We rent desk equipment to design studios and training schools. Their people shape and practise on virtual objects and want to feel them, so we need a desktop haptic arm: the user holds a pen, and the arm reads its place and pushes back.

1. Quantity is 1,000 a year, at no more than 1,500 euros each at our door.
2. The pen's place and its angle in all three directions must be read over a space at least 140 mm wide, 100 mm high and 100 mm deep. Place is read in steps of 0.03 mm or finer.
3. In that space it pushes on the hand with 7.9 N for moments and 1.75 N all day, in any direction.
4. Moved freely, it drags with less than 0.1 N. Against a virtual wall, the arm gives way by no more than 1 mm for each 1.5 N.
5. It stands on a desk by its own weight, with no clamp, on at most 160 x 205 mm. It weighs no more than 3.2 kg, since couriers carry it.
6. Renters will drag it and lift it by the pen end. They will also twist the pen with 0.35 N m about its length and 0.5 N m across it. Nothing may break.
7. No wire may hang outside the moving arm. If the user lets go or the computer hangs, the force must stop.
8. It plugs into our computers' IEEE 1284 port through a 25-pin D socket, jack screws 47.04 mm apart, and into our 18 V, 4 A supplies with their 5.5 x 2.5 mm barrel plugs.
9. Our workshop must be able to change the outer arm and pen as one, with hand tools and no soldering or gluing. After a power cut, the unit finds its position without a jig.
10. The maker is a small instrument builder. It can pay for one simple tool per shape, but not for stamping or heading tools, and it assembles by hand.

---

**What the hand asks for**

Force, low drag and stiffness pull against each other. A large reduction gives force from a small motor, but the hand then has to drag that motor round. I therefore fix the reach first and work back to the torque.

I could hang the pen from three parallel arms. That is stiff, but it puts three pairs of links around the user's hand. A single arm on a turret leaves the space open and needs less desk. I place the working box 110 to 210 mm in front of the turret axis, 70 mm to each side, and 50 mm above and below the shoulder. Its far corners are 221 mm from the turret axis and 227 mm from the shoulder.

Links of 135 and 130 mm, with an elbow that opens from 45 to 145 degrees, span 102 to 253 mm. In the box the shoulder works between about 18 and 85 degrees of its 0 to 100, and the turret uses 33 of its 50 degrees a side.

At 7.9 N the upper arm needs 7.9 x 0.135 = 1.07 N m. All-day force needs 1.75 x 0.135 = 0.24 N m.

**Torque without drag**

A coreless 25 mm motor gives 66 mN m at peak and 15 mN m all day, so I need about 16:1. Gearheads offer that, but their tooth friction and backlash would be felt at the pen. I use one stage of rope instead: a 3.9 mm capstan beside a large drum. The 34 mm radius drums of shoulder and elbow give 68.3 / 4.2 = 16.3. The turret's 41.5 mm radius gives 19.8.

The capstan is only 13 rope diameters across, which is tight for wire rope. The drive rope is therefore a 0.3 mm polymer braid. At peak it carries 1.07 / 0.034 = 31 N plus 11 N from its spring, against a break at 130 N. The spring only takes up slack. Two turns round a fixed post hold the load: at a friction of 0.12 they multiply 11 N by 4.5, to 50 N. The turret's post has three turns, for 106 N.

**Keeping the elbow motor off the arm**

A 72 g motor at the elbow would cost 0.072 x 9.81 x 0.135 = 0.095 N m, four tenths of the all-day torque. Both arm motors therefore ride on the turret. The elbow's motor turns a transfer drum on the shoulder axis, and two rods inside the upper arm carry the pull to the elbow.

The pulleys there have a 10 mm pitch radius, so the pull is 107 N. I use 0.8 mm stainless rope only where it bends, and 2.2 mm aluminium rod between, because long rope would stretch.

A torsion spring about the shoulder carries most of the arm's weight. About 3.4 turns of 1.1 mm wire wound up 100 degrees give about 0.1 N m. For the forearm there is room only for a small brass weight, which takes a tenth of its moment. The motor supplies the rest.

**A hand that twists the beam**

The pen works in the plane of the turret axis, while the upper arm passes beside it. A sideways push of 7.9 N at the end of a square forearm twists the beam with 7.9 x 0.13 = 1.03 N m. An open channel is weak in twist. A screwed cover closes the beam to a box, and ten wedges along its edges carry the shear.

Beam and cover are PPS with 40% glass, for its modulus. The forearm is two shells of glass-filled nylon, bonded together into a tube.

The shoulder runs in two 8 x 14 x 4 bearings, 10.1 mm apart at their centres. A sideways push of 7.9 N at full reach, with the turret on its stop, loads each with 7.9 x 253 / 10.1 = 198 N. A nut clamps their inner rings against a matched spacer, so they have no play. The turret's 8 x 19 x 6 bearings stand 23.5 mm apart.

**Wrist, wires and cost**

The wrist only has to be read. Encoders there would be larger and dearer, so the price aim decides for three hollow potentiometers, 8 mm across and 3 mm thick. They read angle more coarsely than the encoders read place. Each wrist shaft has a 2.1 mm bore, which passes up to six 0.4 mm wires, and a stop tooth that keeps them from being wound up.

The arm's lead goes through the 5 mm bore of the shoulder shaft to a connector in the upper arm. From there a free loop crosses the elbow. Under the turret, in the pedestal's dish, the leads lie as a loose spiral.

**Weight where it helps**

Base, tower and pedestal are zinc die castings. A plastic body with ballast would need more pieces, while zinc gives weight, screw bosses and a heat sink in one. The base is a horseshoe, and the pedestal hangs from the tower over its opening.

The base takes nearly all the desk space allowed, and most of what it gains lies at the back. When the arm presses the hand down at the far side of the working box, the unit wants to tip over its rear pad, 140 mm behind the turret axis. I estimate that its weight acts 48 mm behind that axis, so it stays down to about 30 x 0.092 / 0.35 = 7.9 N in the middle of that side, with nothing to spare. On a base of 143 x 184 mm the weight would act at 45 mm, and the unit would tip at about 28 x 0.075 / 0.33 = 6.4 N. Even on the base as drawn, a slanting push at the top far corner has a longer lever, and tips the unit over two rear pads at about 30 x 0.087 / 0.39 = 6.7 N.

At 1,000 a year, moulds pay for the plastic shells and drums. These open along one direction where they can, and cross holes are drilled afterwards. The turret bracket is cast aluminium with its shoulder bores cut in one set-up. Shafts and posts are turned, and flat metal pieces are laser-cut, because stamping and heading tools are out. Motors, bearings, encoders, extension springs and connectors are bought.

**Power and letting go**

A full push on one axis heats its winding with 2.65² x 5.2 = 37 W. At the near side of the working box one push can load both arm motors to about 0.9 of their peak, which makes about 60 W with cold windings. Copper 50 degrees warmer has a fifth more resistance, which brings that to 72 W, all that the supply gives, before the electronics. A relay cuts the motor supply on loss of grip, host timeout, overspeed or a hot winding. A copper tape under the rubber grip senses the fingers. Each powered axis carries a bright foil past an optical sensor, which restores its zero after a power cut.

**Building and mending**

The wrist harness is threaded, soldered and tested before any shell closes. The transfer rods are strung on the bench with the beam open. Then the arm goes into the turret and its drive ropes are wrapped. The turret is set on the pedestal and covered, and the pedestal is screwed to the tower on its base. The main board and the rear cover go on last.

To change the outer arm, the workshop takes off the hub cap, the elbow cap, the left turret cover and the beam cover, and unhooks the rods' spring through a window in the bracket. It then parts the elbow connector, removes the elbow screw and lifts out the rope's nipple. On refitting, the rope's tail is pulled with 55 N as it is wrapped.

**Check against the brief**

- Working space: met, by the angles above. The wrist's stops allow 297, 260 and 335 degrees, inside the potentiometers' 340 degrees of track.
- Reading steps: met. With 4,000 counts a motor turn, a count is 0.018 mm at the far corner for the turret and 0.013 mm for the shoulder.
- Peak force: just reached in the arm's upright plane. The push alone takes all 1.07 N m, so it falls a little short where the motors must also lift the weight that spring and counterweights leave over. Missed sideways: 7.9 N holds only out to 135 mm from the turret axis and falls to 1.07 / 0.221 = 4.8 N at the far corner. All three motors must be a stronger type, of 7.9 x 0.221 / 19.8 = 0.088 N m at peak; their room, heat and drag have to be worked out. The turret's rope already has a third turn on its post and a sixth on its capstan for them: at a pull of 1.75 / 0.0415 + 11 = 53 N, two would slip on the post, where they hold 50 N, and five would be close to slipping on the capstan.
- All-day force: missed in places. Sideways it falls to 1.1 N at the far corner. Lifting with a level forearm would need about 0.27 N m; at the top far corner the forearm is 19 degrees from level, which still asks 0.26 N m against 0.24. The new motors must hold 1.75 x 0.221 / 19.8 = 0.020 N m all day, which covers the lift too.
- Drag: to be tested.
- Stiffness: to be tested. I estimate 1.9 N/mm in the two softest directions.
- Desk space and mass: met, at 159 x 203 mm and 3.08 kg. The new motors use up the last 0.12 kg, so the changed unit has to be weighed.
- Standing unclamped: met at rest. Missed near peak force with the arm stretched out, when the base can slew or tip. A unit this light needs all the foot it may have, so the base nearly fills the 160 x 205 mm allowed. It must also take, as zinc, what the new motors leave of the last 0.12 kg. The controller must keep the push below what still tips or slides it; how much of the 7.9 N that costs has to be worked out. Any cut misses the force asked, so the buyer must say whether less will do there; that answer isn't in yet. The model below doesn't have the force limit, the new motors and that last zinc yet, and force limit and motors hold up its release.
- Rough handling: to be tested. Lifting by the wrist puts 30 N x 0.135 = 4.1 N m on the shoulder stop, and 31 N x 0.135 = 4.2 N m once the unit weighs the full 3.2 kg. Pressure is 37 MPa on the elbow's stop, which the added weight raises to 37 x 31 / 30 = 38 MPa, and 44 MPa on the pen's roll stop. The bonded seams need a trial.
- No loose wires: met. All the arm's leads run inside shells and bores, and the elbow's loop is 50 mm long where the stops ask 43.
- Force cut-off: provided for, to be tested.
- Port and supply: the sockets are as asked, with jack screws 47.04 mm apart. The 72 W is missed with warm windings, so the motors must give their torque with less heat, or the controller must limit their joint power, which costs some of the 7.9 N. The stronger ones must keep within the same 72 W, which has to be worked out: with no better winding, one alone would take 37 x (0.088 / 0.066)² = 66 W at peak, before the electronics.
- Outer arm changed as one: provided for, with no soldering and no gluing. Thread lock would be gluing, so the elbow screw has a dry locking patch instead. Wrapping the rope under 55 N through the bracket's 18 mm window is to be tested.
- Restart without a jig: met. The foils pass their sensors with the turret at 0, the upper arm at 50 and the forearm 12 degrees from plumb, all within their travel.
- Price: not costed. The sum against 1,500 euros, with the stronger motors, is due before release. Three equal motors, wrist potentiometers, single-stage drives and simple moulds serve it.
- Tooling limit: no stamping or heading tools, as asked. The moulds of the pen's barrel and grip would need a slide for their side openings, and so would the turret bracket's die for its spindle bore. To keep these tools simple, the openings and the bore are cut afterwards, which adds handwork.

design.py (build123d, millimetres) builds the pieces and their assembly, and ends with product, the parts list, where each made piece names the folder of its shop programs. Its other words: bodies: what moves as one, the first standing still; joins: how the copies of a body hold; joints: a tree, each at 0 in the pose drawn; stops: copies that meet at the end of a range; couples: gears, screws, belts and cables; springs: their two ends; cables: drawn only; order: each copy with the way it comes from, and how far; show: about six seconds of the product at work; yearly: how many are made in a year; spec: the ratings, loads, sizes and flows of such a product; drives: what moves each axis; tools: tool points with their payload; tolerances: datums, sizes and fits that matter, by piece. Part 1 of 5:

FILE: design.py
"""Desktop haptic arm: three cable-driven axes and a three-axis wrist that ends in a stylus."""

import functools
import math
from bisect import bisect
from collections import namedtuple
from itertools import accumulate

from build123d import *


# ---------------------------------------------------------------- axes and pose
SHOULDER_Z = 107.5  # axis B over the desk; it crosses the upright axis A
UPPER_ARM = 135  # B to C
FOREARM = 130  # C to the wrist's centre, where D, E and F meet
TURN, LIFT, SWING, TWIST, PITCH = 3.5, 13, 0, -1, 89.6
TURN_RANGE, LIFT_RANGE, ELBOW_RANGE = (-50, 50), (0, 100), (45, 145)  # ELBOW_RANGE: the angle between the two links
TWIST_SWEEP, PITCH_SWEEP, ROLL_SWEEP = 297, 260, 335

WALL, THIN_WALL = 2, 1.6  # mouldings
CAST_WALL, BASE_WALL = 4, 5  # die castings
DRAFT = 1
CORE_DRAFT = 2  # what a casting shrinks onto
SEAM = 0.4  # running gap between shells

# ---------------------------------------------------------------- base
BASE_W, BASE_BACK, BASE_TOE = 158, 146, -58  # its sides bulge to 159
BASE_UNDER, BASE_TOP, TOE_TOP = 1.5, 14, 5
TOE_OUT, TOE_IN, BAY_HALF, BAY_WIDEST = 69, 45, 28.5, 50

# ---------------------------------------------------------------- tower: X across, Y up, Z forward from its front
TOWER_Y, TOWER_LEAN = 81, 2
TOWER_FOOT_W, TOWER_TOP_W, TOWER_H, TOWER_CROWN = 138, 132, 221, 5
TOWER_SEAM, TOWER_EDGE, TOWER_DEPTH = 9, 15, 42
BAND_W, BAND_DEPTH, BAND_FROM = 51, 6, 48  # the hollow band up the front
FLUTES, FLUTE_PITCH, FLUTE_W, FLUTE_DEPTH, FLUTE_TO = 12, 4, 1.6, 0.8, 190
LAMP_Y, LAMP_W, LAMP_H, LAMP_END_R = 208, 13, 5, 1.3
BAND_SEAM, BAND_SEAM_W, BAND_SEAM_DEPTH = 196, 1.2, 0.5  # the line across the band, under the lamp

# ---------------------------------------------------------------- pedestal, with the housing of motor A
TABLE_R, DISH_TOP, DISH_RIM = 52.3, 53.5, 47.5
DECK_UNDER, DECK_TOP, DECK_R = 40.5, 44, 40
HOUSING_HALF, HOUSING_Y, HOUSING_UNDER, LID_TOP = 27, 53, 5, 62
STEM_D, STEM_UNDER = 29.4, 15
WEB_W, WEB_UNDER = 18, 17

# ---------------------------------------------------------------- turret: X to the rear, Y up from B, Z along B
SKIRT_UNDER, SKIRT_TOP, DECK_RISE = 54, 63, 0.2
SADDLE_HALF, SADDLE_TOP, SADDLE_END = 31, 77.3, 27
BULGE_FOOT_R, BULGE_TOP_R, BULGE_TOP, BULGE_RISE = 50, 46, 92, 5
DRUM_R, DRUM_LEFT, DRUM_DOME, DRUM_SEAM, DRUM_RIGHT = 43, -13.5, 2, 12.5, 33

# ---------------------------------------------------------------- upper arm: along -X, Z along B
ARM_ROOT_H, ARM_TIP_H = 31, 27.5
ARM_ROOT_RIGHT, ARM_TIP_RIGHT = 31, 25
GROOVE_FROM, GROOVE_TO, GROOVE_W, GROOVE_DEPTH = 54, 118, 4, 0.8
ELBOW_R, ELBOW_LEFT, ELBOW_RIGHT = 14.5, -4.5, 27
ARM_LEFT = DRUM_SEAM + SEAM / 2
FOREARM_RIGHT = DRUM_SEAM - SEAM / 2

# ---------------------------------------------------------------- forearm, wrist and stylus
WAIST, WAIST_R = 95, 5.6  # joint D, from the elbow
FOREARM_ROWS = [(-10, -10, 10, -8, 8, 3), (12, -10.5, 10.5, -8, 8, 3), (38, -10.3, 10.3, -7.9, 7.9, 3), (64, -8.4, 8.4, -7, 7, 2.8),
                (82, -6.6, 6.6, -6.3, 6.3, 2.3), (WAIST, -WAIST_R, WAIST_R, -WAIST_R, WAIST_R, 2)]
WRIST_R, WRIST_LEFT, WRIST_SEAM, WRIST_RIGHT = 7.5, -12.5, -7, 14
WRIST_GAP = 0.3
LEG_TOP = WAIST - FOREARM + WRIST_GAP
FERRULE_D, FERRULE_BORE, FERRULE_L = 11.3, 10.2, 2.5  # the band at the waist: one ferrule on each side of joint D
LEG_ROWS = [(LEG_TOP, -WAIST_R, WAIST_R, -WAIST_R, WAIST_R, 2), (LEG_TOP + FERRULE_L, -5.8, 5.5, -5.65, 5.65, 2), (-29.5, -6.8, 4.6, -5.7, 5.7, 2.3), (-23, -10, -0.3, -5.9, 5.9, 2.7),
            (-15, -11.8, -5, -6.1, 6.1, 3), (-8, -12.2, -7.5, -6.2, 6.2, 3.3), (-1, -12.1, -7.7, -6, 6, 3.3)]
NOSE_R, NOSE_END = 6.7, 25
NOSE_SEAM_W, NOSE_SEAM_DEPTH = 0.3, 0.3  # the seam over the nose is a groove: its halves part on the plane of both shafts
GRIP_R, GRIP_FROM, GRIP_TO, STYLUS_END, TAIL_R = 7.3, 28, 77, 128, 4.2
BUTTON_AT, BUTTON_D, BUTTON_TOP = 35, 5, 8.8

# ---------------------------------------------------------------- fastenings
THREAD_PITCH = {2: 0.4, 3: 0.5}
M2_CLEAR, M3_CLEAR, TAPPING_CLEAR, TAPPING_PILOT = 2.4, 3.4, 2.5, 1.75
ARM_PILOT = 1.9  # in the upper arm and its cover, whose PPS gives less than nylon
DOWN, UP = (0, 0, -1), (0, 0, 1)
LEAD_IN = 0.3  # at the mouth of a reamed seat
PAD_H = 2.2
PADS = [(x * side, y) for x, y in ((62.5, -47), (69, 118)) for side in (-1, 1)] + [(0, 139.5)]
FOOT_SCREWS = [(x * side, y) for x, y in ((44, 92), (16, 101)) for side in (-1, 1)]  # base to tower
PIPS, PIP_D = [(-30, 97), (30, 97)], 4  # they place the tower on the base
TOWER_FOOT_HALF, TOWER_FOOT_DEPTH, TOWER_FOOT_T = 51, 24.5, 5
HOUSING_SCREWS = [(x, y) for x in (-19.5, 19.5) for y in (10, 34.5)]  # tower to pedestal
HOUSING_PIPS, PIP_L = [(-19.5, 22), (19.5, 22)], 2.5  # they place the pedestal on the tower
BACK_SCREWS = [(x, y) for x in (-55, 55) for y in (22, 203)]
BACK_WALL, BOSS_D, BOSS_DEPTH = 2.5, 7, 13
WINDOW_HALF, WINDOW_FROM, WINDOW_TO = 12, 28, 42  # the leads leave the tower here
LAMP_SEAT, LENS_FLANGE = 11, 1.5
PORT_HALF, PORT_FROM, PORT_TO, PORT_FLOOR = 31, 66, 106, 29.5  # the sunk panel of the sockets
LID_PEGS, LID_PEG_D = [(-21, 63), (21, 63)], 3
PRY_W, PRY_DEPTH = 4, 1  # slots that take a blade, under the lid and the two caps
HATCH_T, HATCH_SCREWS = 1, [(-14, 78.3), (14, 78.3)]
LEAD_HOLE, LEAD_HOLE_D = (14.5, 69.3), 10  # motor A's lead comes up through the deck, plug first

# ---------------------------------------------------------------- boards: the main board's X is the tower's -X
BOARD_W, BOARD_H, BOARD_T, BOARD_Y = 96, 150, 1.6, 125
BOARD_SCREWS = [(x, y) for x in (-42, 42) for y in (-69, 69)]
DATA_AT, DATA_PITCH, DATA_W, DATA_H = (0, -47), 47.04, 53, 12.6  # IEEE 1284 type A face: a D-sub 25 shell with its jack screws
JACK_SCREWS, JACK_L = [(DATA_AT[0] + side * DATA_PITCH / 2, DATA_AT[1]) for side in (-1, 1)], 20  # they clamp socket and board to the tower
POWER_AT, POWER_PITCH, POWER_PIN = (-20, -29), 5, 1.8  # DC barrel socket 5.5 x 2.5
PLUG_TAIL, SUPPLY_WAY = 24, [(-38, 128, 98), (-60, 134, 66), (-95, 148, 12), (-130, 152, 1.8), (-165, 148, 1.8)]  # the supply's angled plug and its lead
HEADER_Y = -70
CONNECTORS = {"Turret": (14, 1), "Motor": (2, 2.5), "Encoder": (4, 1), "Flag": (3, 1), "Wrist": (8, 0.8), "Lamp": (2, 2)}  # ways and pitch
PLUG_SIZES = {0.8: (2.2, 3.9, 0.5), 1: (3, 6.3, 1), 2: (4.5, 8, 2), 2.5: (5.8, 9.8, 3)}  # JST SUR, SH, PH and XH by pitch: width, height with the plug, amperes
HEADERS = {"Turret connector-1": (28, HEADER_Y), "Motor connector-1": (-30, HEADER_Y), "Motor connector-2": (13, HEADER_Y), "Motor connector-3": (4, HEADER_Y),
           "Encoder connector-1": (-7, HEADER_Y), "Flag connector-1": (-16, HEADER_Y), "Lamp connector-1": (0, 70)}
JUNCTION_W, JUNCTION_H, JUNCTION_T, JUNCTION_SCREWS = 24, 33, 1, [(0, -14), (0, 14)]  # the turret board
JUNCTION_HEADERS = {"Turret connector-2": (0, 8.4), "Encoder connector-2": (6.5, 2.8), "Encoder connector-3": (6.5, -2.8),
                    "Flag connector-2": (-3, -2.8), "Flag connector-3": (-3, 2.8), "Wrist connector-1": (0, -8.4)}
CLIP_REACH, CLIP_W, CLIP_BAND = 3.9, 4, 0.8  # the clip of the arm's lead, under a screw of the turret board
DATA_FLANGE, POWER_H = 15.3, 16.5  # over the board's underside
DRIVER_YS = (8, 28, 48)  # the three amplifiers lie over the tower's heat pad
HEAT_PAD_W, HEAT_PAD_T = 12, 2  # HEAT_PAD_T: as the board squeezes it
PEN_BOARD_W, PEN_BOARD_L, PEN_BOARD_T, PEN_BOARD_FROM = 8, 40, 0.8, 31.3
SWITCH_H, SWITCH_STROKE, PEN_WIRES_Y, PEN_WIRE_PITCH, PEN_SENSE_Y = 1.9, 0.25, 10.2, 1.4, 12.4  # PEN_SENSE_Y: the pad of the electrode's wire

# ---------------------------------------------------------------- cable drives: heights count from a motor's face
MOTOR_D, MOTOR_L, MOTOR_PILOT, MOTOR_SHAFT, MOTOR_SHAFT_L, MOTOR_HOLES = 25, 33, 10, 3, 9, 17
ROTOR_D, ROTOR_FROM, ROTOR_TO, MOTOR_THREAD = 21, 4, 28, 3.2
PLATE_T = DECK_TOP - DECK_UNDER
CAPSTAN_D, CAPSTAN_COLLAR, CAPSTAN_FLANGE = 3.9, 7, 9
COLLAR_FROM, DISK_AT, DISK_T, COLLAR_TO, CAPSTAN_TO, JOURNAL_TO, LONG_CAPSTAN_TO = 1.4, 6.5, 0.6, 10.5, 17, 21.2, 27
SET_SCREW_Z, SET_SCREW_AT, SET_SCREW_L, MOTOR_FLAT = 8.3, 135, 3, 1.25  # MOTOR_FLAT: from the axis to the flat of the motor's shaft
DISK_D = 20
READER_SCREWS, READER_EAR, READER_TOP = [(14.3, -2.6), (14.3, 2.6)], 2.5, 10
SENSOR_SCREW, SENSOR_H, SIDE_SENSOR_H, SENSOR_GAP = 5, 5, 4, 1.2
FOIL_L, FOIL_W, FOIL_T = 10, 3, 0.1  # the bright face of a home flag
ROPE_D, ROPE_GAP = 0.3, 0.85
ROPE_BEND, HUB_BEND = 1.5, 1.2  # the radius of a moulded edge that a drive rope turns on; HUB_BEND: in the hub, whose rim is thinner
WRAPS, POST_WRAPS, ROD_WRAPS = (6, 5, 5), (3, 2, 2), 2.5  # turns on the capstans of A, B and C, on their ropes' clutch posts, and on the post of the rods
TABLE_DRUM_R, ARM_DRUM_R, PULLEY_R = 41.5, 34, 9.6
RATIO_A = (2 * TABLE_DRUM_R + ROPE_D) / (CAPSTAN_D + ROPE_D)  # 19.8
RATIO_B = (2 * ARM_DRUM_R + ROPE_D) / (CAPSTAN_D + ROPE_D)  # 16.3, for C too
MOTOR_A_Y = TABLE_DRUM_R + ROPE_GAP + CAPSTAN_D / 2
MOTOR_R = ARM_DRUM_R + ROPE_GAP + CAPSTAN_D / 2
MOTOR_B_AT, MOTOR_C_AT = 249, 291  # degrees about B, from the rear over the top
POST_HOLE, POST_L, POST_PROUD, POST_HEAD, POST_HEAD_T = 3, 8, 3.1, 4.4, 0.5  # clutch posts
SPRING_D, SPRING_WIRE, SPRING_OFF, HOOK_D, SPRING_ARC = 3.4, 0.55, 1.8, 2, 62  # tension springs
ANCHOR_D, SLIT_HALF, HUB_SLIT_HALF, NOTCH_HALF = 3.5, 1.2, 1.3, 7  # a rope comes from its anchor through a slit in the rim; the turntable's post stands in a notch

# ---------------------------------------------------------------- bearings: bore, outside, width, flange, flange's width
TURRET_BEARING, SHOULDER_BEARING = (8, 19, 6, 22, 1.5), (8, 14, 4, 15.6, 0.8)
TRANSFER_BEARING, ELBOW_BEARING = (10, 15, 4, 16.5, 0.8), (5, 11, 5, 12.5, 1)
WRIST_BEARING, STEADY_BEARING = (4, 8, 3, 0, 0), (4, 7, 2.5, 0, 0)
SLIP, N6 = 0.01, 0.01  # a journal lies so far under its bearing's bore, and a seat in metal so far under its outside
NYLON_SEAT = 0.07  # it stays tight when the nylon swells, and takes up to 10 of the 13 to 20 microns of radial play in an MC5 bearing
WAVE_T, CLIP_T, SHIM_T, CIRCLIP_T, CIRCLIP_GROOVE = 0.5, 0.7, 0.5, 0.8, 7.6
TURRET_WAVE, TRANSFER_WAVE, ELBOW_WAVE, SHIM = (12, 8.3), (13, 10.3), (7.8, 5.3), (12, 8)  # outside and bore: they touch inner rings only
GROOVE_SLOT, C_GROOVE = 0.9, 4
KNURL_GRIP, RIB_GRIP, SLEEVE_GRIP = 0.1, 0.15, 0.3  # interference of knurls, of crush ribs, and of the rubber grip
POST_D = POST_HOLE + KNURL_GRIP  # over the knurl's crests; pressed in hot, so that the nylon flows into the knurl and keeps no hoop stress

# ---------------------------------------------------------------- joint A
SEAT_UNDER, SEAT_TOP, STEM_BORE = 20.5, 47, 24
SPINDLE_COLLAR, SPINDLE_TOP, SPINDLE_BOSS = 49.5, 58.5, 14
TABLE_UNDER, TABLE_WEB, TABLE_TOP, TABLE_TRACK = 51.4, 54, 56.5, 53.6
TABLE_RIB_X, TABLE_WINDOW = 21.8, (3, 21, -24, 24)
KEYHOLE, KEYHOLE_D, KEYHOLE_WAY = (-12.5, -20), 12, 248
TABLE_SCREWS, SPARE_HOLES = [(-16.8, -1), (-16.8, 20), (-6.5, -10)], [(-30, 3), (-2.5, 20), (-2.5, -29)]
TABLE_ANCHOR, TABLE_POST, TABLE_HOOK, TABLE_NOTCH = 162, 0, 194, 4.5
TABLE_WASHER = (7, 3.2, 0.5)
HARNESS_D, MOTOR_LEAD_D, ENCODER_LEAD_D, FLAG_LEAD_D, FINE = 3.2, 2.2, 1.6, 1.4, 0.4  # 14 x AWG 30, 2 x AWG 24, 4 and 3 x AWG 30, one AWG 32
ARM_LEAD_D = 1.6  # 7 x AWG 32 in one jacket
HARNESS_SLEEVE, MOTOR_SLEEVE, SLEEVE_L = 4.6, 5.6, 8  # round the harness, and round the leads of motors B and C
COVER_LUG_Y, COVER_LUG_X, COVER_SCREW_Z, COVER_SEAT = 14, 36.5, 59.6, 41.2
TURN_LUG_R, TURN_LUG_HALF, TURN_FLAG_R = (29, 35), 6, 25.5

# ---------------------------------------------------------------- joint B and the transfer drum
PLATE_LEFT, PLATE_R, PLATE_HALF, FOOT_TOP, FOOT_LEFT = -1, 37.5, 26.5, 60.2, -22
PLATE_RIGHT = PLATE_LEFT + PLATE_T
B_BOSS_D, B_BOSS_LEFT, B_BOSS_RIGHT = 18.6, -5.5, 7
TRANSFER_LEFT, TRANSFER_RIM, TRANSFER_WEB, TRANSFER_RIGHT, PULLEY_RIGHT = 9.6, 10, 13.5, 15.5, 20.5
TRANSFER_TRACK, HUB_TRACK = 12.6, 23
TRANSFER_ANCHOR, TRANSFER_POST, TRANSFER_HOOK = 206, 104, 192
ROD_ANCHOR, ROD_EXIT, ROD_RUN = 27, 327, 15  # the lower rod's rope leaves the pulley at ROD_EXIT, and runs through the web to the fourth clutch post
ROD_POST_D, ROD_POST_PROUD, ROD_POST_HEAD, ROD_POST_HOLE, ROD_POST_SEAT = 8, 3.9, 10.4, 5, 7  # it stands on the drum's back face
ROD_SPRING_D, ROD_SPRING_WIRE, ROD_SPRING_L, ROD_HOOK_D, ROD_TAIL = 4, 0.7, 30, 2.4, 8  # ROD_TAIL: the rope from the post to the spring
SHAFT_LEFT, HUB_BOSS_LEFT, SHAFT_RIGHT, SHAFT_BORE = -9, 22.2, 30.5, 5  # the bore passes the plug of the arm's lead
NUT_AF, NUT_T, NUT_PITCH, NUT_THREAD, SPACER = 11, 2.2, 0.75, 4.2, (9.8, 8.1)  # they clamp the inner rings of the shoulder's bearings
HUB_SEAT, HUB_GRIP, HUB_FLANGE = 12, 0.03, 24  # the shaft is centred in the hub by its seat, and screwed to it by its flange
HUB_SCREW_R, HUB_SCREWS = 9.6, (45, 135, 225, 315)
HUB_RIM_LEFT, HUB_WEB, HUB_RIBS, HUB_CHORD = 20, 27, 12, 17
RIB_R, ROOT_WEB, ROOT_SPAN = 24, 25.5, (60, 238)  # the web is thicker between the boss and the root of the beam
ROOT_RIB_T, ROOT_RIB_LEFT, ROOT_RIB_COVE, ROOT_SKIRT = 2, 21.7, 0.6, 3  # on the beam's side the ribs and the skirt are stouter too
HUB_ANCHOR, HUB_SLIT, HUB_POST, HUB_HOOK, ANCHOR_R = 20, 18, 212, 100, 26
HUB_ANCHOR_R, ROPE_HOLE_R, ROPE_HOLE_D = 24, 29.5, 4  # the hub's anchor stands under the cap, and the rope dives through the web
HUB_HOLES, HUB_HOLE_R, HUB_HOLE_D = (66, 138, 222, 294), 28, 5.2  # the cap's pegs; the left cover's screws are driven through two
LEFT_SCREWS = [angle - LIFT for angle in HUB_HOLES[:2]]
HUB_WINDOWS = {155: 8, HUB_POST: 8, 310: 20, 15: 10}  # middle and half width; under the cap, over the spring's eye, the post, the capstan and the slit
STEADY_AT, STEADY_LEFT, STEADY_T, STEADY_R, PILLAR_D = (0, -37.7), 16.5, 2.5, 4.3, 5.2  # the outer bearing of the long capstan
STEADY_BOW, STEADY_PLAY = 25, 0.5  # it bows round the transfer drum, whose rim has a scallop that passes over its ring
STEADY_ROOM = 41.6, 240, 358  # what the hub's skirt leaves free for it: radius and angles
FINGER_AT, FINGER_HALF, FINGER_R = 75, 7.4, (37.95, 40.05)  # stop and flag of the shoulder
WEIGHT_T, WEIGHT_R = 4, 31.3
HUB_WEIGHT_SCREWS, TRANSFER_WEIGHT_SCREWS = [(23, -11), (27, -1)], [(-12, 16), (12, 16)]
LIFT_FLAG, ELBOW_FLAG, ELBOW_FLAG_AT = (34.5, 25), (20, 210), 222  # radius and angle of the flag sensors; where the drum has its flag
SERVICE_AT, SERVICE_D = (21, -9), 18  # a window in the plate, over the fourth clutch post and its spring's eye
PLATE_WINDOWS, GROMMET_HOLE, GROMMET_D, GROMMET_T = [(0, -15.8), (26, 6)], 6, 9, 1.5
JUNCTION_AT, JUNCTION_OFF = (-23, 1), 1.6  # the turret board, and how far it stands off the plate
JUNCTION_BOSSES = [(JUNCTION_AT[0] + x, JUNCTION_AT[1] - y) for x, y in JUNCTION_SCREWS]
COIL_R, COIL_WIRE, COIL_PITCH, COIL_TURNS, COIL_FREE = 10.8, 1.1, 1.3, 4, 100  # balance spring; COIL_FREE: degrees it is wound up as drawn
COIL_PEG, COIL_PEG_D = (24, 160), 3
COIL_SEAT, COIL_SEAT_END, COIL_HOLE = (39.5, 85.5), 89, 1.3  # the moving leg's hook stands in a hole in the finger's root, which runs on to COIL_SEAT_END
COIL_GRIP, COIL_BEND_R = 3.5, 2  # how deep the hook stands in its hole, and its bend

# ---------------------------------------------------------------- upper arm and elbow
ROD_D, ROD_L, ROD_Z, ROD_HOLE, ROD_HOLE_L = 2.2, 106, 18.7, 0.9, 8
ROD_FROM = 17.5, 11.5  # upper and lower rod: at the elbow's stops their ends stay 5.5 short of the pulleys
ROD_ROPE_D, NIPPLE_D, NIPPLE_L = 0.8, 2.5, 3
ROD_Y = PULLEY_R + ROD_ROPE_D / 2
GUIDES, ARM_SCREWS, ARM_SCREW_SEAT, WIRE_Y = (50, 88), (63, 103), 21, 4.8
KEYS, KEY_L, KEY_H, KEY_FLANK, KEY_GRIP = range(46, 119, 18), 6, 2.2, 8, 0.04  # wedges along both edges of the cover
COUPLER_AT, COUPLER, COUPLER_PITCH = 74.5, (11, 10.5, 3.2), 1.25  # the elbow's connector in the beam: length, width, height
BAY_Y, BAY_END = 7.1, 117  # two fences keep the harness's service loop off the rods
CROSS_RIBS, CROSS_RIB_LEFT = range(111, 122, 5), 20.6  # they keep the beam's section square where the elbow twists it
ARM_COVER_T, CAP_LEAD = 1.8, 0.6
ELBOW_WALL, ELBOW_PULLEY_RIGHT, ELBOW_TUBE_LEFT, ELBOW_FLANGE, ELBOW_SHAFT_LEFT = 22.5, 20, 4, 20, 0.6
ELBOW_FLANGE_T, ELBOW_FLAT, DISC_SPRING, DISC_SPRING_H = 1.2, 8.3, (12, 4.2, 0.6), 0.7  # DISC_SPRING_H: as it is fitted
TAB_HALF, TAB_R = 17, 12.4
ELBOW_TAB = 180 + sum(ELBOW_RANGE) // 2
FOREARM_SCREWS, FOREARM_SEAT = (27, 56), 1.8
ELBOW_RIBS, ELBOW_RIB_T = (-145, -50, 50, 145, 180), 1.2  # they tie the tube of the elbow's bearings to the forearm's barrel
LOOP_SLEEVE, LOOP_SLEEVE_AT, LOOP_SLOT = (3.6, 2, 6), (10.2, sum(ELBOW_RANGE) // 2), 25  # a sleeve at each end of the loop; the forearm's stands in a slot that passes the plug

# ---------------------------------------------------------------- the three wrist joints, along their hollow shaft from its head
# head: its span, diameter, width across its two flats, and their angle. tooth: the stop that meets a lug in the shell, with its span, radius and width,
# the radius of its hub and of its root. pot: where the potentiometer starts; keyed: the angle of its tab, and of its flat on the shaft.
Pin = namedtuple("Pin", "head head_d flats flats_at tooth tooth_r tooth_w hub_r root lug_r sweep bearings pot keyed length bore")
TWIST_PIN = Pin(head=(0, 5.2), head_d=7, flats=5.2, flats_at=0, tooth=(10.1, 13.4), tooth_r=4.5, tooth_w=2, hub_r=2.65, root=1.5, lug_r=3.6, sweep=TWIST_SWEEP,
                bearings=(13.8, 31.1), pot=27, keyed=270, length=35.7, bore=2.1)
PITCH_PIN = Pin(head=(1, 4.2), head_d=8, flats=6, flats_at=90, tooth=(5.9, 8.5), tooth_r=5.4, tooth_w=2.2, hub_r=3, root=1.5, lug_r=4, sweep=PITCH_SWEEP,
                bearings=(8.9, 18.5), pot=14.4, keyed=270, length=23, bore=2.1)
ROLL_PIN = TWIST_PIN._replace(tooth=PITCH_PIN.tooth, tooth_r=4.75, tooth_w=0.9, hub_r=3.3, root=0.75, lug_r=4.05, sweep=ROLL_SWEEP,
                              bearings=PITCH_PIN.bearings, pot=PITCH_PIN.pot, keyed=90, length=PITCH_PIN.length)
PINS = {"Twist shaft": TWIST_PIN, "Pitch shaft": PITCH_PIN, "Roll shaft": ROLL_PIN}
PIN_D, PIN_GRIP, PIN_COLLAR, PIN_FLAT, PIN_SPIGOT = WRIST_BEARING[0], TWIST_PIN.head[1], 4.9, 1.65, 5.6  # PIN_SPIGOT: the pitch shaft's end, in the eye of the leg
PIN_SEAM = PIN_GRIP + WRIST_GAP
PIN_CLIP, PIN_CLIP_SLOT = (3.2, 7, 0.6), 0.7  # DIN 6799 3.2: groove, outside, thickness
SIDE_HOLE_AT, SIDE_HOLE_D, WIRE_WAY = 2.7, 2.2, 1  # the wires enter the pitch shaft from the side; WIRE_WAY: the depth of a channel in each half shell
POT_D, POT_T, POT_ROTOR, POT_TAB, POT_TAB_R = 8, 3, 5.6, 1.6, 5.2
GLUE = 0.04
PEG_D, LEG_PEGS, NOSE_PEGS = 1.3, [(4.7, -9.9), (-30.9, -4.1)], [(-5.75, -1.4), (17.3, -5)]
BARREL_R, BARREL_END, BUTTON_FLANGE, BUTTON_FLAT, BUTTON_FLOOR, BUTTON_PLAY = 6, 82, 6.6, 2.9, 2.75, 0.3
BUTTON_UNDER = BUTTON_FLOOR + SWITCH_STROKE + BUTTON_PLAY
ELECTRODE, ELECTRODE_T = (44, 74), 0.06  # copper tape round the barrel, under the grip
SENSE_W, SENSE_SLOT, SENSE_GROOVE, SENSE_FLOOR = 1.2, 42, 52, 5.2  # the way of its wire: a slot from the button's well, and then a groove


# ================================================================ ways to draw
class Via(tuple):
    """A point of an outline that an arc runs through."""


def polar(r, angle):
    return (r * math.cos(math.radians(angle)), r * math.sin(math.radians(angle)))


def lean(length, angle):
    return length * math.tan(math.radians(angle))


def outline(*points):
    """A face through corners (x, y), rounded corners (x, y, radius) and arcs through Via points."""
    ring = [*points, points[0]]
    with BuildSketch() as sketch:
        with BuildLine():
            for k, (a, b) in enumerate(zip(ring, ring[1:])):
                if isinstance(b, Via):
                    ThreePointArc(a[:2], tuple(b), ring[k + 2][:2])
                elif not isinstance(a, Via):
                    Line(a[:2], b[:2])
        make_face()
        for x, y, radius in (p for p in points if len(p) == 3):
            fillet(sketch.vertices().sort_by_distance((x, y, 0))[0], radius)
    face = sketch.face()
    return face if face.normal_at().Z > 0 else -face


def mirrored(*points):
    """Both sides of an outline, from its points on +x."""
    return [*points, *(type(p)((-p[0], *p[1:])) for p in points[::-1] if p[0])]


def box_face(x0, x1, y0, y1, radius=0):
    return outline(*((x, y, radius) if radius else (x, y) for x, y in ((x0, y0), (x1, y0), (x1, y1), (x0, y1))))


def sector(r0, r1, a0, a1):
    half = (a0 + a1) / 2
    return outline(polar(r1, a0), Via(polar(r1, half)), polar(r1, a1), polar(r0, a1), Via(polar(r0, half)), polar(r0, a0))


def raised(face, z0, z1, draft=0.0):
    """The face set at z0 and extruded to z1; draft narrows it on the way."""
    solid = Solid.extrude(face, (0, 0, abs(z1 - z0)))
    if draft:
        solid = solid.draft([f for f in solid.faces() if f.bounding_box().size.Z > 1e-3], Plane.XY, draft)
    return (solid if z1 > z0 else solid.mirror(Plane.XY)).translate((0, 0, z0))


def block(x0, x1, y0, y1, z0, z1):
    return Solid.make_box(x1 - x0, y1 - y0, z1 - z0, Plane((x0, y0, z0)))


def post(d, z0, z1, at=(0, 0), draft=0.0):
    """A round that is d across at z0 and runs to z1; draft narrows it on the way."""
    foot, high = Plane((*at, z0), x_dir=(0.6, 0.8, 0), z_dir=(0, 0, z1 - z0)), abs(z1 - z0)
    return Solid.make_cone(d / 2, d / 2 - lean(high, draft), high, foot) if draft else Solid.make_cylinder(d / 2, high, foot)


def hole(d, at, along, depth, point=True):
    """What a drill takes out, from a point on the face."""
    drill = turned((0, -0.5), (d / 2, -0.5), (d / 2, depth), (0, depth + point * lean(d / 2, 31)))
    return Plane(at, z_dir=along).location * drill


def drilled(d, at, along, depth, ream=None):
    return {"at": list(at), "along": list(along), "d": d, "depth": depth, **({"ream": ream} if ream else {})}


def tapped(size, at, along, length):
    """A metric thread of that length, drilled three pitches deeper."""
    return {**drilled(size - THREAD_PITCH[size], at, along, length + 3 * THREAD_PITCH[size]), "tap": size, "tap_depth": length}


def reamed(d, ream, at, along, depth, *mouths):
    """A reamed seat, and the lead-ins at its mouths, which lie so far along it."""
    ends = [(Vector(at) + Vector(along) * far, Vector(along) * (-1 if far else 1)) for far in mouths]
    return [drilled(d, at, along, depth, ream), *({**drilled(d, mouth, inward, 1), "countersink": round(ream + 2 * LEAD_IN, 1)} for mouth, inward in ends)]


def bores(holes):
    """The rooms of drilled, reamed, tapped and countersunk holes."""
    rooms = [hole(h.get("ream", h["d"]), h["at"], h["along"], h["depth"]) for h in holes]
    rooms += [Plane(h["at"], z_dir=h["along"]).location * turned((0, -0.1), (r + 0.1, -0.1), (0, r)) for h in holes if (r := h.get("countersink", 0) / 2)]
    return rooms + [hole(h["tap"], h["at"], h["along"], h["tap_depth"], point=False) for h in holes if "tap" in h]


def tube(outer, inner, z0, z1, at=(0, 0)):
    return post(outer, z0, z1, at) - post(inner, z0, z1, at)


def spun(shape, angle):
    return shape.rotate(Axis.Z, angle)


def turned(*points, about=Axis.Z, seam=200):
    """An outline of (radius, height) revolved."""
    lay = Plane.XZ if about == Axis.Z else Plane.XY if about == Axis.Y else Plane.YX
    return Solid.revolve(lay.location * outline(*points), 360, about).rotate(about, seam)


def ribbed_peg(hole_d, root, length, at, room=0.06):
    """A peg that points down from root, with three crush ribs and a lead-in. room: how much thinner than its hole it is between the ribs."""
    rib = turned((0, root), (0.45, root), (0.43, root - length + 0.7), (0.2, root - length + 0.1), (0, root - length + 0.1))
    places = (polar((hole_d + RIB_GRIP) / 2 - 0.45, 30 + 120 * k) for k in range(3))
    return [post(hole_d - room, root, root - length, at, DRAFT), *(Pos(at) * Pos(place) * rib for place in places)]


def dome(r, z, rise):
    """The points that take an outline from (r, z) to the axis along a sphere."""
    radius = (r * r + rise * rise) / (2 * rise)
    at = lambda x: (x, z + rise - radius + math.copysign(math.sqrt(radius ** 2 - x * x), rise))
    return Via(at(r / 2)), at(r / 20), (0, at(r / 20)[1])


def softened(solid, radius, z):
    """The solid with its edges at height z rounded."""
    return solid.fillet(radius, [e for e in solid.edges() if abs(e.bounding_box().min.Z - z) < 0.01 and e.bounding_box().size.Z < 0.01])


def section(x, y0, y1, z0, z1, n, slope):
    """The half above z = 0 of the outline across X at x. n: 2 an ellipse, 3 full, 6 nearly square. It leans in from z = 0 by slope, the draft."""
    y, half, edges = (y0 + y1) / 2, (y1 - y0) / 2, []
    for high in (z1, z0):
        tilt = min(slope * abs(high), 0.6 * half)
        turns = [k * math.pi / 400 for k in range(401)]
        rise = [abs(math.sin(t)) ** (2 / n) if 0 < k < 400 else 0 for k, t in enumerate(turns)]
        fine = [Vector(x, y + (half - tilt * r) * math.copysign(abs(math.cos(t)) ** (2 / n), math.cos(t)), high * r) for t, r in zip(turns, rise)]
        run = [0, *accumulate((b - a).length for a, b in zip(fine, fine[1:]))]
        spots = [(bisect(run, s := run[-1] * k / 12) - 1, s) for k in range(1, 12)]
        points = [fine[0], *(fine[i] + (fine[i + 1] - fine[i]) * ((s - run[i]) / (run[i + 1] - run[i])) for i, s in spots), fine[-1]]
        ways = [Vector(0, -tilt, way * high).normalized() * (run[-1] / 12) for way in (1, -1)]
        edges.append(Edge.make_spline(points, ways, parameters=list(range(13)), scale=False))
    return Wire([edges[0], Edge.make_line((x, y0, 0), (x, y1, 0))])


def even(rows, count=20):
    """Rows at even steps, on curves that pass through the given ones and never overshoot them."""
    steps = [math.hypot(b[0] - a[0], max(abs(v - u) for u, v in zip(a[1:5], b[1:5]))) for a, b in zip(rows, rows[1:])]
    rates = [[(v - u) / h for u, v in zip(a, b)] for a, b, h in zip(rows, rows[1:], steps)]
    slopes = [rates[0], *([2 * p * q / (p + q) if p * q > 0 else 0 for p, q in zip(a, b)] for a, b in zip(rates, rates[1:])), rates[-1]]
    out = []
    for i in range(count):
        s, k = i * sum(steps) / (count - 1), 0
        while k < len(steps) - 1 and s > steps[k]:
            s, k = s - steps[k], k + 1
        t, h = s / steps[k], steps[k]
        out.append([(1 + 2 * t) * (1 - t) ** 2 * a + t * (1 - t) ** 2 * h * p + t * t * (3 - 2 * t) * b + t * t * (t - 1) * h * q
                    for a, b, p, q in zip(rows[k], rows[k + 1], slopes[k], slopes[k + 1])])
    return out


def half_body(rows, wall=0.0, crown=0.0):
    """The half above z = 0 of a smooth body along X through rows (x, y0, y1, z0, z1, n). With wall: the room in it. crown rounds its first end."""
    rows = [(x, y0 + wall, y1 - wall, z0 + wall, z1 - wall, n) for x, y0, y1, z0, z1, n in rows]
    if crown:
        x, *sizes, n = rows[0]
        rows[:1] = [(x + wall + (crown - wall) * (1 - math.sqrt(1 - f * f)), *(v * f for v in sizes[:2]), *(v * (1 - 1.3 * (1 - f) ** 4) for v in sizes[2:]), n)
                    for f in (0.2, 0.3, 0.4, 0.5, 0.6, 0.7, 0.8, 0.87, 0.93, 0.97, 0.99, 1)]
    return Solid.make_loft([section(*r, lean(1, 1.5)) for r in even(rows, 32 if crown else 14)])


ABOVE = block(-300, 300, -300, 300, 0, 300)


# ================================================================ outer bodies
def base_plan(inset=0.0):
    side, toe = BASE_W / 2 - inset, 3 - inset / 2
    return outline(*mirrored((BAY_HALF + inset, TOWER_Y + 0.5 + inset, 1.5 + inset), Via((43 + inset, 53 + inset / 3)), (BAY_WIDEST + inset, 20), Via((BAY_WIDEST + 0.2 + inset, -19)),
                             (TOE_IN + inset, BASE_TOE + inset, toe),
                             (TOE_OUT - inset, BASE_TOE + 4 + inset, toe), Via((side - 2, 20)), (side, BASE_BACK - 26 - inset / 2, 12 - inset), Via((0, BASE_BACK - inset))))


def base_body(inset=0.0):
    """The horseshoe: level under the tower, and arched down to the toes."""
    side = outline((BASE_TOE - 2, -5), (BASE_BACK + 2, -5), (BASE_BACK + 2, BASE_TOP - inset), (28, BASE_TOP - inset), Via((-20, 11.3 - inset)), (BASE_TOE - 2, TOE_TOP - inset))
    return raised(base_plan(inset), BASE_UNDER - bool(inset), BASE_TOP + 1, 3) & Plane.YZ * raised(side, -BASE_W, BASE_W)


def tower_face(inset=0.0, under=-8):
    foot, top = TOWER_FOOT_W / 2 - inset, TOWER_TOP_W / 2 - inset
    corner = max(3.5 - inset, 1.6)
    return outline((foot, under, corner), (top, TOWER_H - inset, corner), Via((0, TOWER_H + TOWER_CROWN - inset)), (-top, TOWER_H - inset, corner), (-foot, under, corner))


def band(under=0.0, start=BAND_FROM):
    """The hollow up the tower's front, or with under what lies so far behind it."""
    radius = (BAND_W ** 2 / 4 + BAND_DEPTH ** 2) / (2 * BAND_DEPTH)
    round_ = Solid.make_cylinder(radius + under, 300, Plane((0, -20, radius - BAND_DEPTH), x_dir=(0, 0, 1), z_dir=(0, 1, 0)))
    return round_ & Pos(0, start - under, 0) * Rot(3, 0, 0) * block(-60, 60, 0, 300, -20, 20)


OVER_BASE = Rot(-TOWER_LEAN, 0, 0) * block(-100, 100, 0, 300, -100, 50)  # the tower stands on the level top of the base


def tower_body():
    return (softened(raised(tower_face(), -TOWER_SEAM, 0, 1.5), 2.5, 0) - band()) & OVER_BASE


def back_arc(inset=0.0):
    sag = TOWER_DEPTH - TOWER_EDGE
    radius = (TOWER_FOOT_W ** 2 / 4 + sag ** 2) / (2 * sag)
    return Solid.make_cylinder(radius - inset, 300, Plane((0, -20, radius - TOWER_DEPTH), x_dir=(0, 0, 1), z_dir=(0, 1, 0)))


@functools.cache
def back_body():
    body = raised(tower_face(), -TOWER_SEAM, -TOWER_DEPTH - 1, 1.5) & back_arc()
    arc = max(body.faces().filter_by(GeomType.CYLINDER), key=lambda f: f.area)
    return body.fillet(2, [e for e in arc.edges() if e.center().Y > 0]) & OVER_BASE


def housing_plan(inset=0.0, back=100):
    half = HOUSING_HALF - inset
    return outline((half, back, 1.5), (-half, back, 1.5), (-half, HOUSING_Y), Via((0, HOUSING_Y - half)), (half, HOUSING_Y))


def before_tower(gap=0.0):
    return Pos(0, TOWER_Y - gap, BASE_TOP) * Rot(TOWER_LEAN, 0, 0) * block(-100, 100, -200, 0, -50, 100)


def pedestal_body():
    with BuildPart() as body:
        add(turned((0, DISH_TOP), (TABLE_R, DISH_TOP), (TABLE_R - 0.2, DISH_RIM, 2), (DECK_R, DECK_UNDER, 4), (0, DECK_UNDER), seam=90))
        add(softened(raised(housing_plan(), DISH_TOP, HOUSING_UNDER, 0.7), 0.8, HOUSING_UNDER) & before_tower())
        add(softened(post(STEM_D, DECK_UNDER + 1, STEM_UNDER, draft=1.2), 1, STEM_UNDER))
        add(softened(raised(box_face(-WEB_W / 2, WEB_W / 2, 0, HOUSING_Y, 2), DECK_UNDER + 1, WEB_UNDER, 1.2), 1, WEB_UNDER))
    return body.part


def up(z):
    """A height over the desk, as the turret's pieces count it: from axis B."""
    return z - SHOULDER_Z


def table_body(inset=0.0):
    """Skirt and deck of the turret covers."""
    rim, under, top = TABLE_R - inset, up(SKIRT_UNDER) - inset, up(SKIRT_TOP) - inset
    return turned((0, under), (rim, under), (rim, top, 1.2 - inset / 4), (10, top + DECK_RISE * (rim - 10)), (0, top + DECK_RISE * (rim - 10)), about=Axis.Y, seam=0)


def saddle_body(reach, top, inset=0.0):
    """The walls between deck and drum, from the seam to reach."""
    half = SADDLE_HALF - inset
    face = outline((-half, up(SKIRT_UNDER) + 4), (half, up(SKIRT_UNDER) + 4), (half - 0.5, up(top)), (0.5 - half, up(top)))
    return raised(face, 0, reach, DRAFT)


def drum_body(inset=0.0):
    """The fixed left half of the shoulder drum."""
    rim, left = DRUM_R - inset, DRUM_LEFT + inset
    return turned((0, FOREARM_RIGHT + inset), (rim, FOREARM_RIGHT + inset), (rim - 0.8, left, 2.5 - inset), *dome(rim - 0.8, left, -DRUM_DOME), seam=270)


def bulge_body(inset=0.0):
    """The house of the two turret motors."""
    foot, top = BULGE_FOOT_R - inset, BULGE_TOP_R - inset
    cone = turned((0, up(SKIRT_UNDER) + 5), (foot + 0.4, up(SKIRT_UNDER) + 5), (top, up(BULGE_TOP) - inset, 3 - inset), (10, up(BULGE_TOP + BULGE_RISE) - inset),
                  (0, up(BULGE_TOP + BULGE_RISE) - inset), about=Axis.Y, seam=0)
    return cone & saddle_body(-TABLE_R, BULGE_TOP + 10, inset)


LEFT = block(-100, 100, -100, 100, -100, 0)


def arm_face(inset=0.0, start=30, end=UPPER_ARM):
    at = lambda r: ARM_ROOT_H / 2 + (ARM_TIP_H - ARM_ROOT_H) / 2 * (r - DRUM_R) / (UPPER_ARM - ELBOW_R - DRUM_R) - inset
    return outline((-start, at(start)), (-end, at(end)), (-end, -at(end)), (-start, -at(start)))


def arm_body(inset=0.0, left=ARM_LEFT):
    """The beam of the upper arm, which thins toward the elbow."""
    fall = math.degrees(math.atan((ARM_ROOT_RIGHT - ARM_TIP_RIGHT) / (UPPER_ARM - ELBOW_R - DRUM_R)))
    beam = raised(arm_face(inset), left, 40, DRAFT) & Pos(-DRUM_R, 0, ARM_ROOT_RIGHT - inset) * Rot(0, -fall, 0) * block(-150, 50, -50, 50, -50, 0)
    return beam.fillet(3 - inset, beam.edges().sort_by(SortBy.LENGTH)[-4:].sort_by(Axis.Z)[-2:])


def hub_body():
    return turned((0, ARM_LEFT), (DRUM_R, ARM_LEFT), (DRUM_R - 0.4, DRUM_RIGHT, 1.2), (0, DRUM_RIGHT), seam=0)


def elbow_body():
    return Pos(-UPPER_ARM, 0) * turned((0, ARM_LEFT), (ELBOW_R, ARM_LEFT), (ELBOW_R - 0.3, ELBOW_RIGHT, 1), (0, ELBOW_RIGHT), seam=180)


@functools.cache
def forearm_body(reach):
    """One half of the forearm, with its elbow barrel out to reach."""
    return half_body(FOREARM_ROWS, crown=10) + turned((0, 0), (ELBOW_R, 0), (ELBOW_R - lean(reach, DRAFT), reach, 1.5 if reach < 10 else 0.4), (0, reach), seam=180)


@functools.cache
def leg_body():
    right = WRIST_SEAM - WRIST_GAP
    eye = turned((0, WRIST_LEFT), (WRIST_R, WRIST_LEFT + 0.2, 1), (WRIST_R, right - 0.15, 0.3), (0, right), about=Axis.Y, seam=90)
    return half_body(LEG_ROWS) + (eye & ABOVE)


def nose_body():
    barrel = turned((0, WRIST_SEAM), (WRIST_R, WRIST_SEAM + 0.15, 0.3), (WRIST_R - 0.2, WRIST_RIGHT - 0.3, 1.5), (0, WRIST_RIGHT), about=Axis.Y, seam=90)
    floor = Plane.XZ * (post(2 * (WRIST_R - NOSE_SEAM_DEPTH), -1, 1) + block(0, NOSE_END + 1, -1, NOSE_R - NOSE_SEAM_DEPTH, -1, 1))
    seam = raised(box_face(-WRIST_R - 1, NOSE_END, -NOSE_SEAM_W / 2, NOSE_SEAM_W / 2), 0, WRIST_R + 1, -DRAFT) - floor
    return ((barrel + turned((0, 0), (NOSE_R, 0), (NOSE_R, NOSE_END - 0.15, 0.3), (0, NOSE_END), about=Axis.X, seam=270)) & ABOVE) - seam


def tail_body():
    return turned((0, GRIP_TO), (GRIP_R, GRIP_TO), Via((GRIP_R - 1, 103)), (TAIL_R, STYLUS_END, 3.4), (0, STYLUS_END))


# ================================================================ where the links stand
TOWER = Pos(0, TOWER_Y, BASE_TOP) * Rot(90 + TOWER_LEAN, 0, 0)
TURRET = Rot(0, 0, TURN)
SIDE = TURRET * Pos(0, 0, SHOULDER_Z) * Plane.YZ.location
ARM = SIDE * Rot(0, 0, -LIFT)
TRANSFER = SIDE * Rot(0, 0, -SWING)
ELBOW = ARM * Pos(-UPPER_ARM, 0, 0)
FORE = ELBOW * Rot(0, 0, LIFT - SWING - 90)
LEG = FORE * Pos(FOREARM, 0, 0) * Rot(90 + TWIST, 0, 0)
NOSE = LEG * Rot(0, -PITCH, 0)
STYLUS = NOSE * Plane.YZ.location

# ================================================================ base, tower and pedestal
MOTOR_A = Pos(0, MOTOR_A_Y, DECK_UNDER) * Rot(0, 0, 90)
SENSOR_A = Pos(TURN_FLAG_R, 0, DECK_TOP) * Rot(0, 0, 90)
MOTOR_B, MOTOR_C = (Pos(*polar(MOTOR_R, angle), PLATE_LEFT) * Rot(0, 0, angle + 180) for angle in (MOTOR_B_AT, MOTOR_C_AT))
SENSOR_B, SENSOR_C = (Pos(*polar(r, angle), PLATE_RIGHT) * Rot(0, 0, angle + way) for (r, angle), way in ((LIFT_FLAG, 90), (ELBOW_FLAG, -90)))
MOTOR_SCREWS = [(0, -MOTOR_HOLES / 2), (0, MOTOR_HOLES / 2)]


def spot(frame, *point):
    return tuple((frame * Pos(*point)).position)


def way(frame, *direction):
    return tuple(Vector(spot(frame, *direction)) - frame.position)


def motor_holes(motor):
    """Pilot and screws of a motor, and the threads of its encoder's reader."""
    return [*reamed(MOTOR_PILOT - 0.2, MOTOR_PILOT + 0.02, spot(motor, 0, 0, PLATE_T), DOWN, PLATE_T + 1, PLATE_T),
            *(drilled(M2_CLEAR, spot(motor, *at, PLATE_T), DOWN, PLATE_T + 0.5) for at in MOTOR_SCREWS),
            *({**tapped(2, spot(motor, *at, PLATE_T), DOWN, PLATE_T + 0.8), "depth": PLATE_T + 0.2} for at in READER_SCREWS)]


def sensor_hole(sensor):
    return tapped(2, spot(sensor, SENSOR_SCREW, 0, 0), DOWN, PLATE_T + 0.8)

BASE_HOLES = [drilled(M3_CLEAR, (*at, BASE_TOP), DOWN, BASE_WALL + 0.5) for at in FOOT_SCREWS]


def make_base(machined=True):
    under = BASE_TOP - BASE_WALL
    with BuildPart() as base:
        add(base_body())
        fillet([e for f in base.faces() if f.normal_at().Z > 0.9 for e in f.edges() if e.bounding_box().size.Y > 0.01 or e.center().Y > 40], 1.2)
        add(base_body(BASE_WALL) & block(-80, 80, -30, BASE_BACK, 0, 20), mode=Mode.SUBTRACT)
        for x in (-32, 0, 32):  # ribs
            add(raised(box_face(x - 1.8, x + 1.8, TOWER_Y + 2, BASE_BACK - 3 - 4 * bool(x)), under + 1, BASE_UNDER + 1.5, CORE_DRAFT))
        for at in PADS[2:]:
            add(post(12, under + 1, BASE_UNDER, at, CORE_DRAFT))
            add(post(4.5, BASE_UNDER, under, at, CORE_DRAFT), mode=Mode.SUBTRACT)
        for at in PADS:
            add(post(8.8, 1, PAD_H, at, 5), mode=Mode.SUBTRACT)
        for at in PIPS:
            add(softened(post(PIP_D, BASE_TOP, BASE_TOP + PIP_L, at, 3), 0.5, BASE_TOP + PIP_L))
        if machined:
            add(bores(BASE_HOLES), mode=Mode.SUBTRACT)
    return base.part


TOWER_HOLES = [*(tapped(3, spot(TOWER.inverse(), *at, BASE_TOP), way(TOWER.inverse(), *UP), TOWER_FOOT_T + 1.3) for at in FOOT_SCREWS),
               *(drilled(PIP_D + 0.2, spot(TOWER.inverse(), *at, BASE_TOP), way(TOWER.inverse(), *UP), TOWER_FOOT_T + 1) for at in PIPS),
               *(drilled(M3_CLEAR, (*at, -CAST_WALL), UP, CAST_WALL + 0.5) for at in HOUSING_SCREWS),
               *(tapped(3, (*at, -BOSS_DEPTH), UP, 8.5) for at in BACK_SCREWS),
               *(tapped(3, (x, BOARD_Y + y, -BOSS_DEPTH), UP, 6) for x, y in BOARD_SCREWS),
               *(tapped(3, (x, BOARD_Y + y, -BOSS_DEPTH), UP, 5.5) for x, y in JACK_SCREWS)]


def lamp_face(more=0.0):
    """An oval of four arcs."""
    end, rise, r = LAMP_W / 2 - LAMP_END_R, LAMP_H / 2 - LAMP_END_R, LAMP_END_R + more
    u, v = polar(r, 90 - 2 * math.degrees(math.atan2(rise, end)))
    return Pos(0, LAMP_Y) * outline(*mirrored((end + u, v), Via((end + r, 0)), (end + u, -v), Via((0, -rise - r))), Via((0, rise + r)))


def make_tower(machined=True):
    radius = (BAND_W ** 2 / 4 + BAND_DEPTH ** 2) / (2 * BAND_DEPTH)
    with BuildPart() as tower:
        add(tower_body())
        room = softened(raised(tower_face(CAST_WALL, TOWER_FOOT_T), -TOWER_SEAM - 1, -CAST_WALL, CORE_DRAFT), 1, -CAST_WALL)
        add(room - band(CAST_WALL), mode=Mode.SUBTRACT)
        foot = box_face(-TOWER_FOOT_HALF, TOWER_FOOT_HALF, -8, TOWER_FOOT_T + 0.4, 1.5)
        add(raised(foot, -1, -TOWER_FOOT_DEPTH, 2.5) & OVER_BASE)
        for at in [*BACK_SCREWS, *((x, BOARD_Y + y) for x, y in BOARD_SCREWS + JACK_SCREWS)]:
            add(post(BOSS_D, -BOSS_DEPTH, -CAST_WALL + 1, at, -CORE_DRAFT))
        pad = box_face(-HEAT_PAD_W / 2 - 1, HEAT_PAD_W / 2 + 1, BOARD_Y + DRIVER_YS[0] - 9, BOARD_Y + DRIVER_YS[-1] + 9, 2)
        add(raised(pad, -BAND_DEPTH - 2, HEAT_PAD_T - BOSS_DEPTH, 5))
        add(raised(lamp_face(3), -BAND_DEPTH - 2, -LAMP_SEAT, 5))
        add(raised(lamp_face(), -LAMP_SEAT, 0, 1.5), mode=Mode.SUBTRACT)
        add(raised(box_face(-WINDOW_HALF, WINDOW_HALF, WINDOW_FROM, WINDOW_TO, 3), -CAST_WALL - 0.3, 1, 3), mode=Mode.SUBTRACT)
        for k in range(FLUTES):
            x = (k - (FLUTES - 1) / 2) * FLUTE_PITCH
            skin = radius - BAND_DEPTH - math.sqrt(radius ** 2 - x ** 2)
            flute = box_face(x - FLUTE_W / 2 - 0.25, x + FLUTE_W / 2 + 0.25, BAND_FROM + 2, FLUTE_TO, FLUTE_W / 2 + 0.1)
            add(raised(flute, skin + 1, skin - FLUTE_DEPTH, 14), mode=Mode.SUBTRACT)
        line = box_face(-BAND_W / 2, BAND_W / 2, BAND_SEAM - BAND_SEAM_W / 2, BAND_SEAM + BAND_SEAM_W / 2)
        add(raised(line, 0, -BAND_DEPTH - 1, CORE_DRAFT) & band(BAND_SEAM_DEPTH), mode=Mode.SUBTRACT)
        add([softened(post(PIP_D, 0, PIP_L, at, 3), 0.5, PIP_L) for at in HOUSING_PIPS])
        if machined:
            add(bores(TOWER_HOLES), mode=Mode.SUBTRACT)
    return tower.part


def make_rear_cover():
    port = box_face(-PORT_HALF, PORT_HALF, PORT_FROM, PORT_TO, 3)
    port_wall = box_face(-PORT_HALF - WALL, PORT_HALF + WALL, PORT_FROM - WALL, PORT_TO + WALL, 3 + WALL)
    with BuildPart() as cover:
        add(back_body())
        add(raised(tower_face(BACK_WALL), -TOWER_SEAM + 1, -TOWER_DEPTH, 1.5) & back_arc(BACK_WALL), mode=Mode.SUBTRACT)
        add(raised(port_wall, -TOWER_DEPTH - 1, WALL - PORT_FLOOR, 1.5) & back_arc(1))
        add(raised(port, -TOWER_DEPTH - 1, -PORT_FLOOR, 1.5), mode=Mode.SUBTRACT)
        data = box_face(-DATA_W / 2 - 0.5, DATA_W / 2 + 0.5, -DATA_H / 2 - 0.5, DATA_H / 2 + 0.5, 1)
        add(raised(Pos(-DATA_AT[0], BOARD_Y + DATA_AT[1]) * data, -PORT_FLOOR + 3, -PORT_FLOOR - 1, DRAFT), mode=Mode.SUBTRACT)
        add(post(10, -PORT_FLOOR + 3, -PORT_FLOOR - 1, (-POWER_AT[0], BOARD_Y + POWER_AT[1]), DRAFT), mode=Mode.SUBTRACT)
        for at in BACK_SCREWS:
            add(post(10.4, -BOSS_DEPTH, -TOWER_DEPTH, at, -DRAFT) & back_arc(1))
            add(post(6.6, -BOSS_DEPTH - BACK_WALL, -TOWER_DEPTH, at, -DRAFT), mode=Mode.SUBTRACT)
            add(post(M3_CLEAR, -BOSS_DEPTH, -BOSS_DEPTH - BACK_WALL, at), mode=Mode.SUBTRACT)
    return cover.part


def make_lamp_lens():
    with BuildPart() as lens:
        add(softened(raised(lamp_face(-GLUE), -LAMP_SEAT, -BAND_DEPTH + 0.6, 1.5), 0.8, -BAND_DEPTH + 0.6))
        add(raised(lamp_face(2), -LAMP_SEAT - LENS_FLANGE, -LAMP_SEAT, 3))
        add(post(3.12, -LAMP_SEAT - LENS_FLANGE, -LAMP_SEAT - LENS_FLANGE + 4.6, (0, LAMP_Y), 0.5), mode=Mode.SUBTRACT)
    return lens.part


PEDESTAL_HOLES = [*reamed(TURRET_BEARING[1] - 0.25, TURRET_BEARING[1] - N6, (0, 0, SEAT_TOP), DOWN, SEAT_TOP - SEAT_UNDER + 1, 0, SEAT_TOP - SEAT_UNDER),
                  *motor_holes(MOTOR_A), sensor_hole(SENSOR_A),
                  *(drilled(PIP_D + 0.1, spot(TOWER, *at, 0), way(TOWER, *UP), PIP_L + 0.5) for at in HOUSING_PIPS),
                  *(tapped(3, spot(TOWER, *at, 0), way(TOWER, *UP), 6.6) for at in HOUSING_SCREWS),
                  *(tapped(2, (*at, HOUSING_UNDER), UP, 6) for at in HATCH_SCREWS),
                  *(drilled(LID_PEG_D, (*at, DISH_TOP), DOWN, 6) for at in LID_PEGS)]
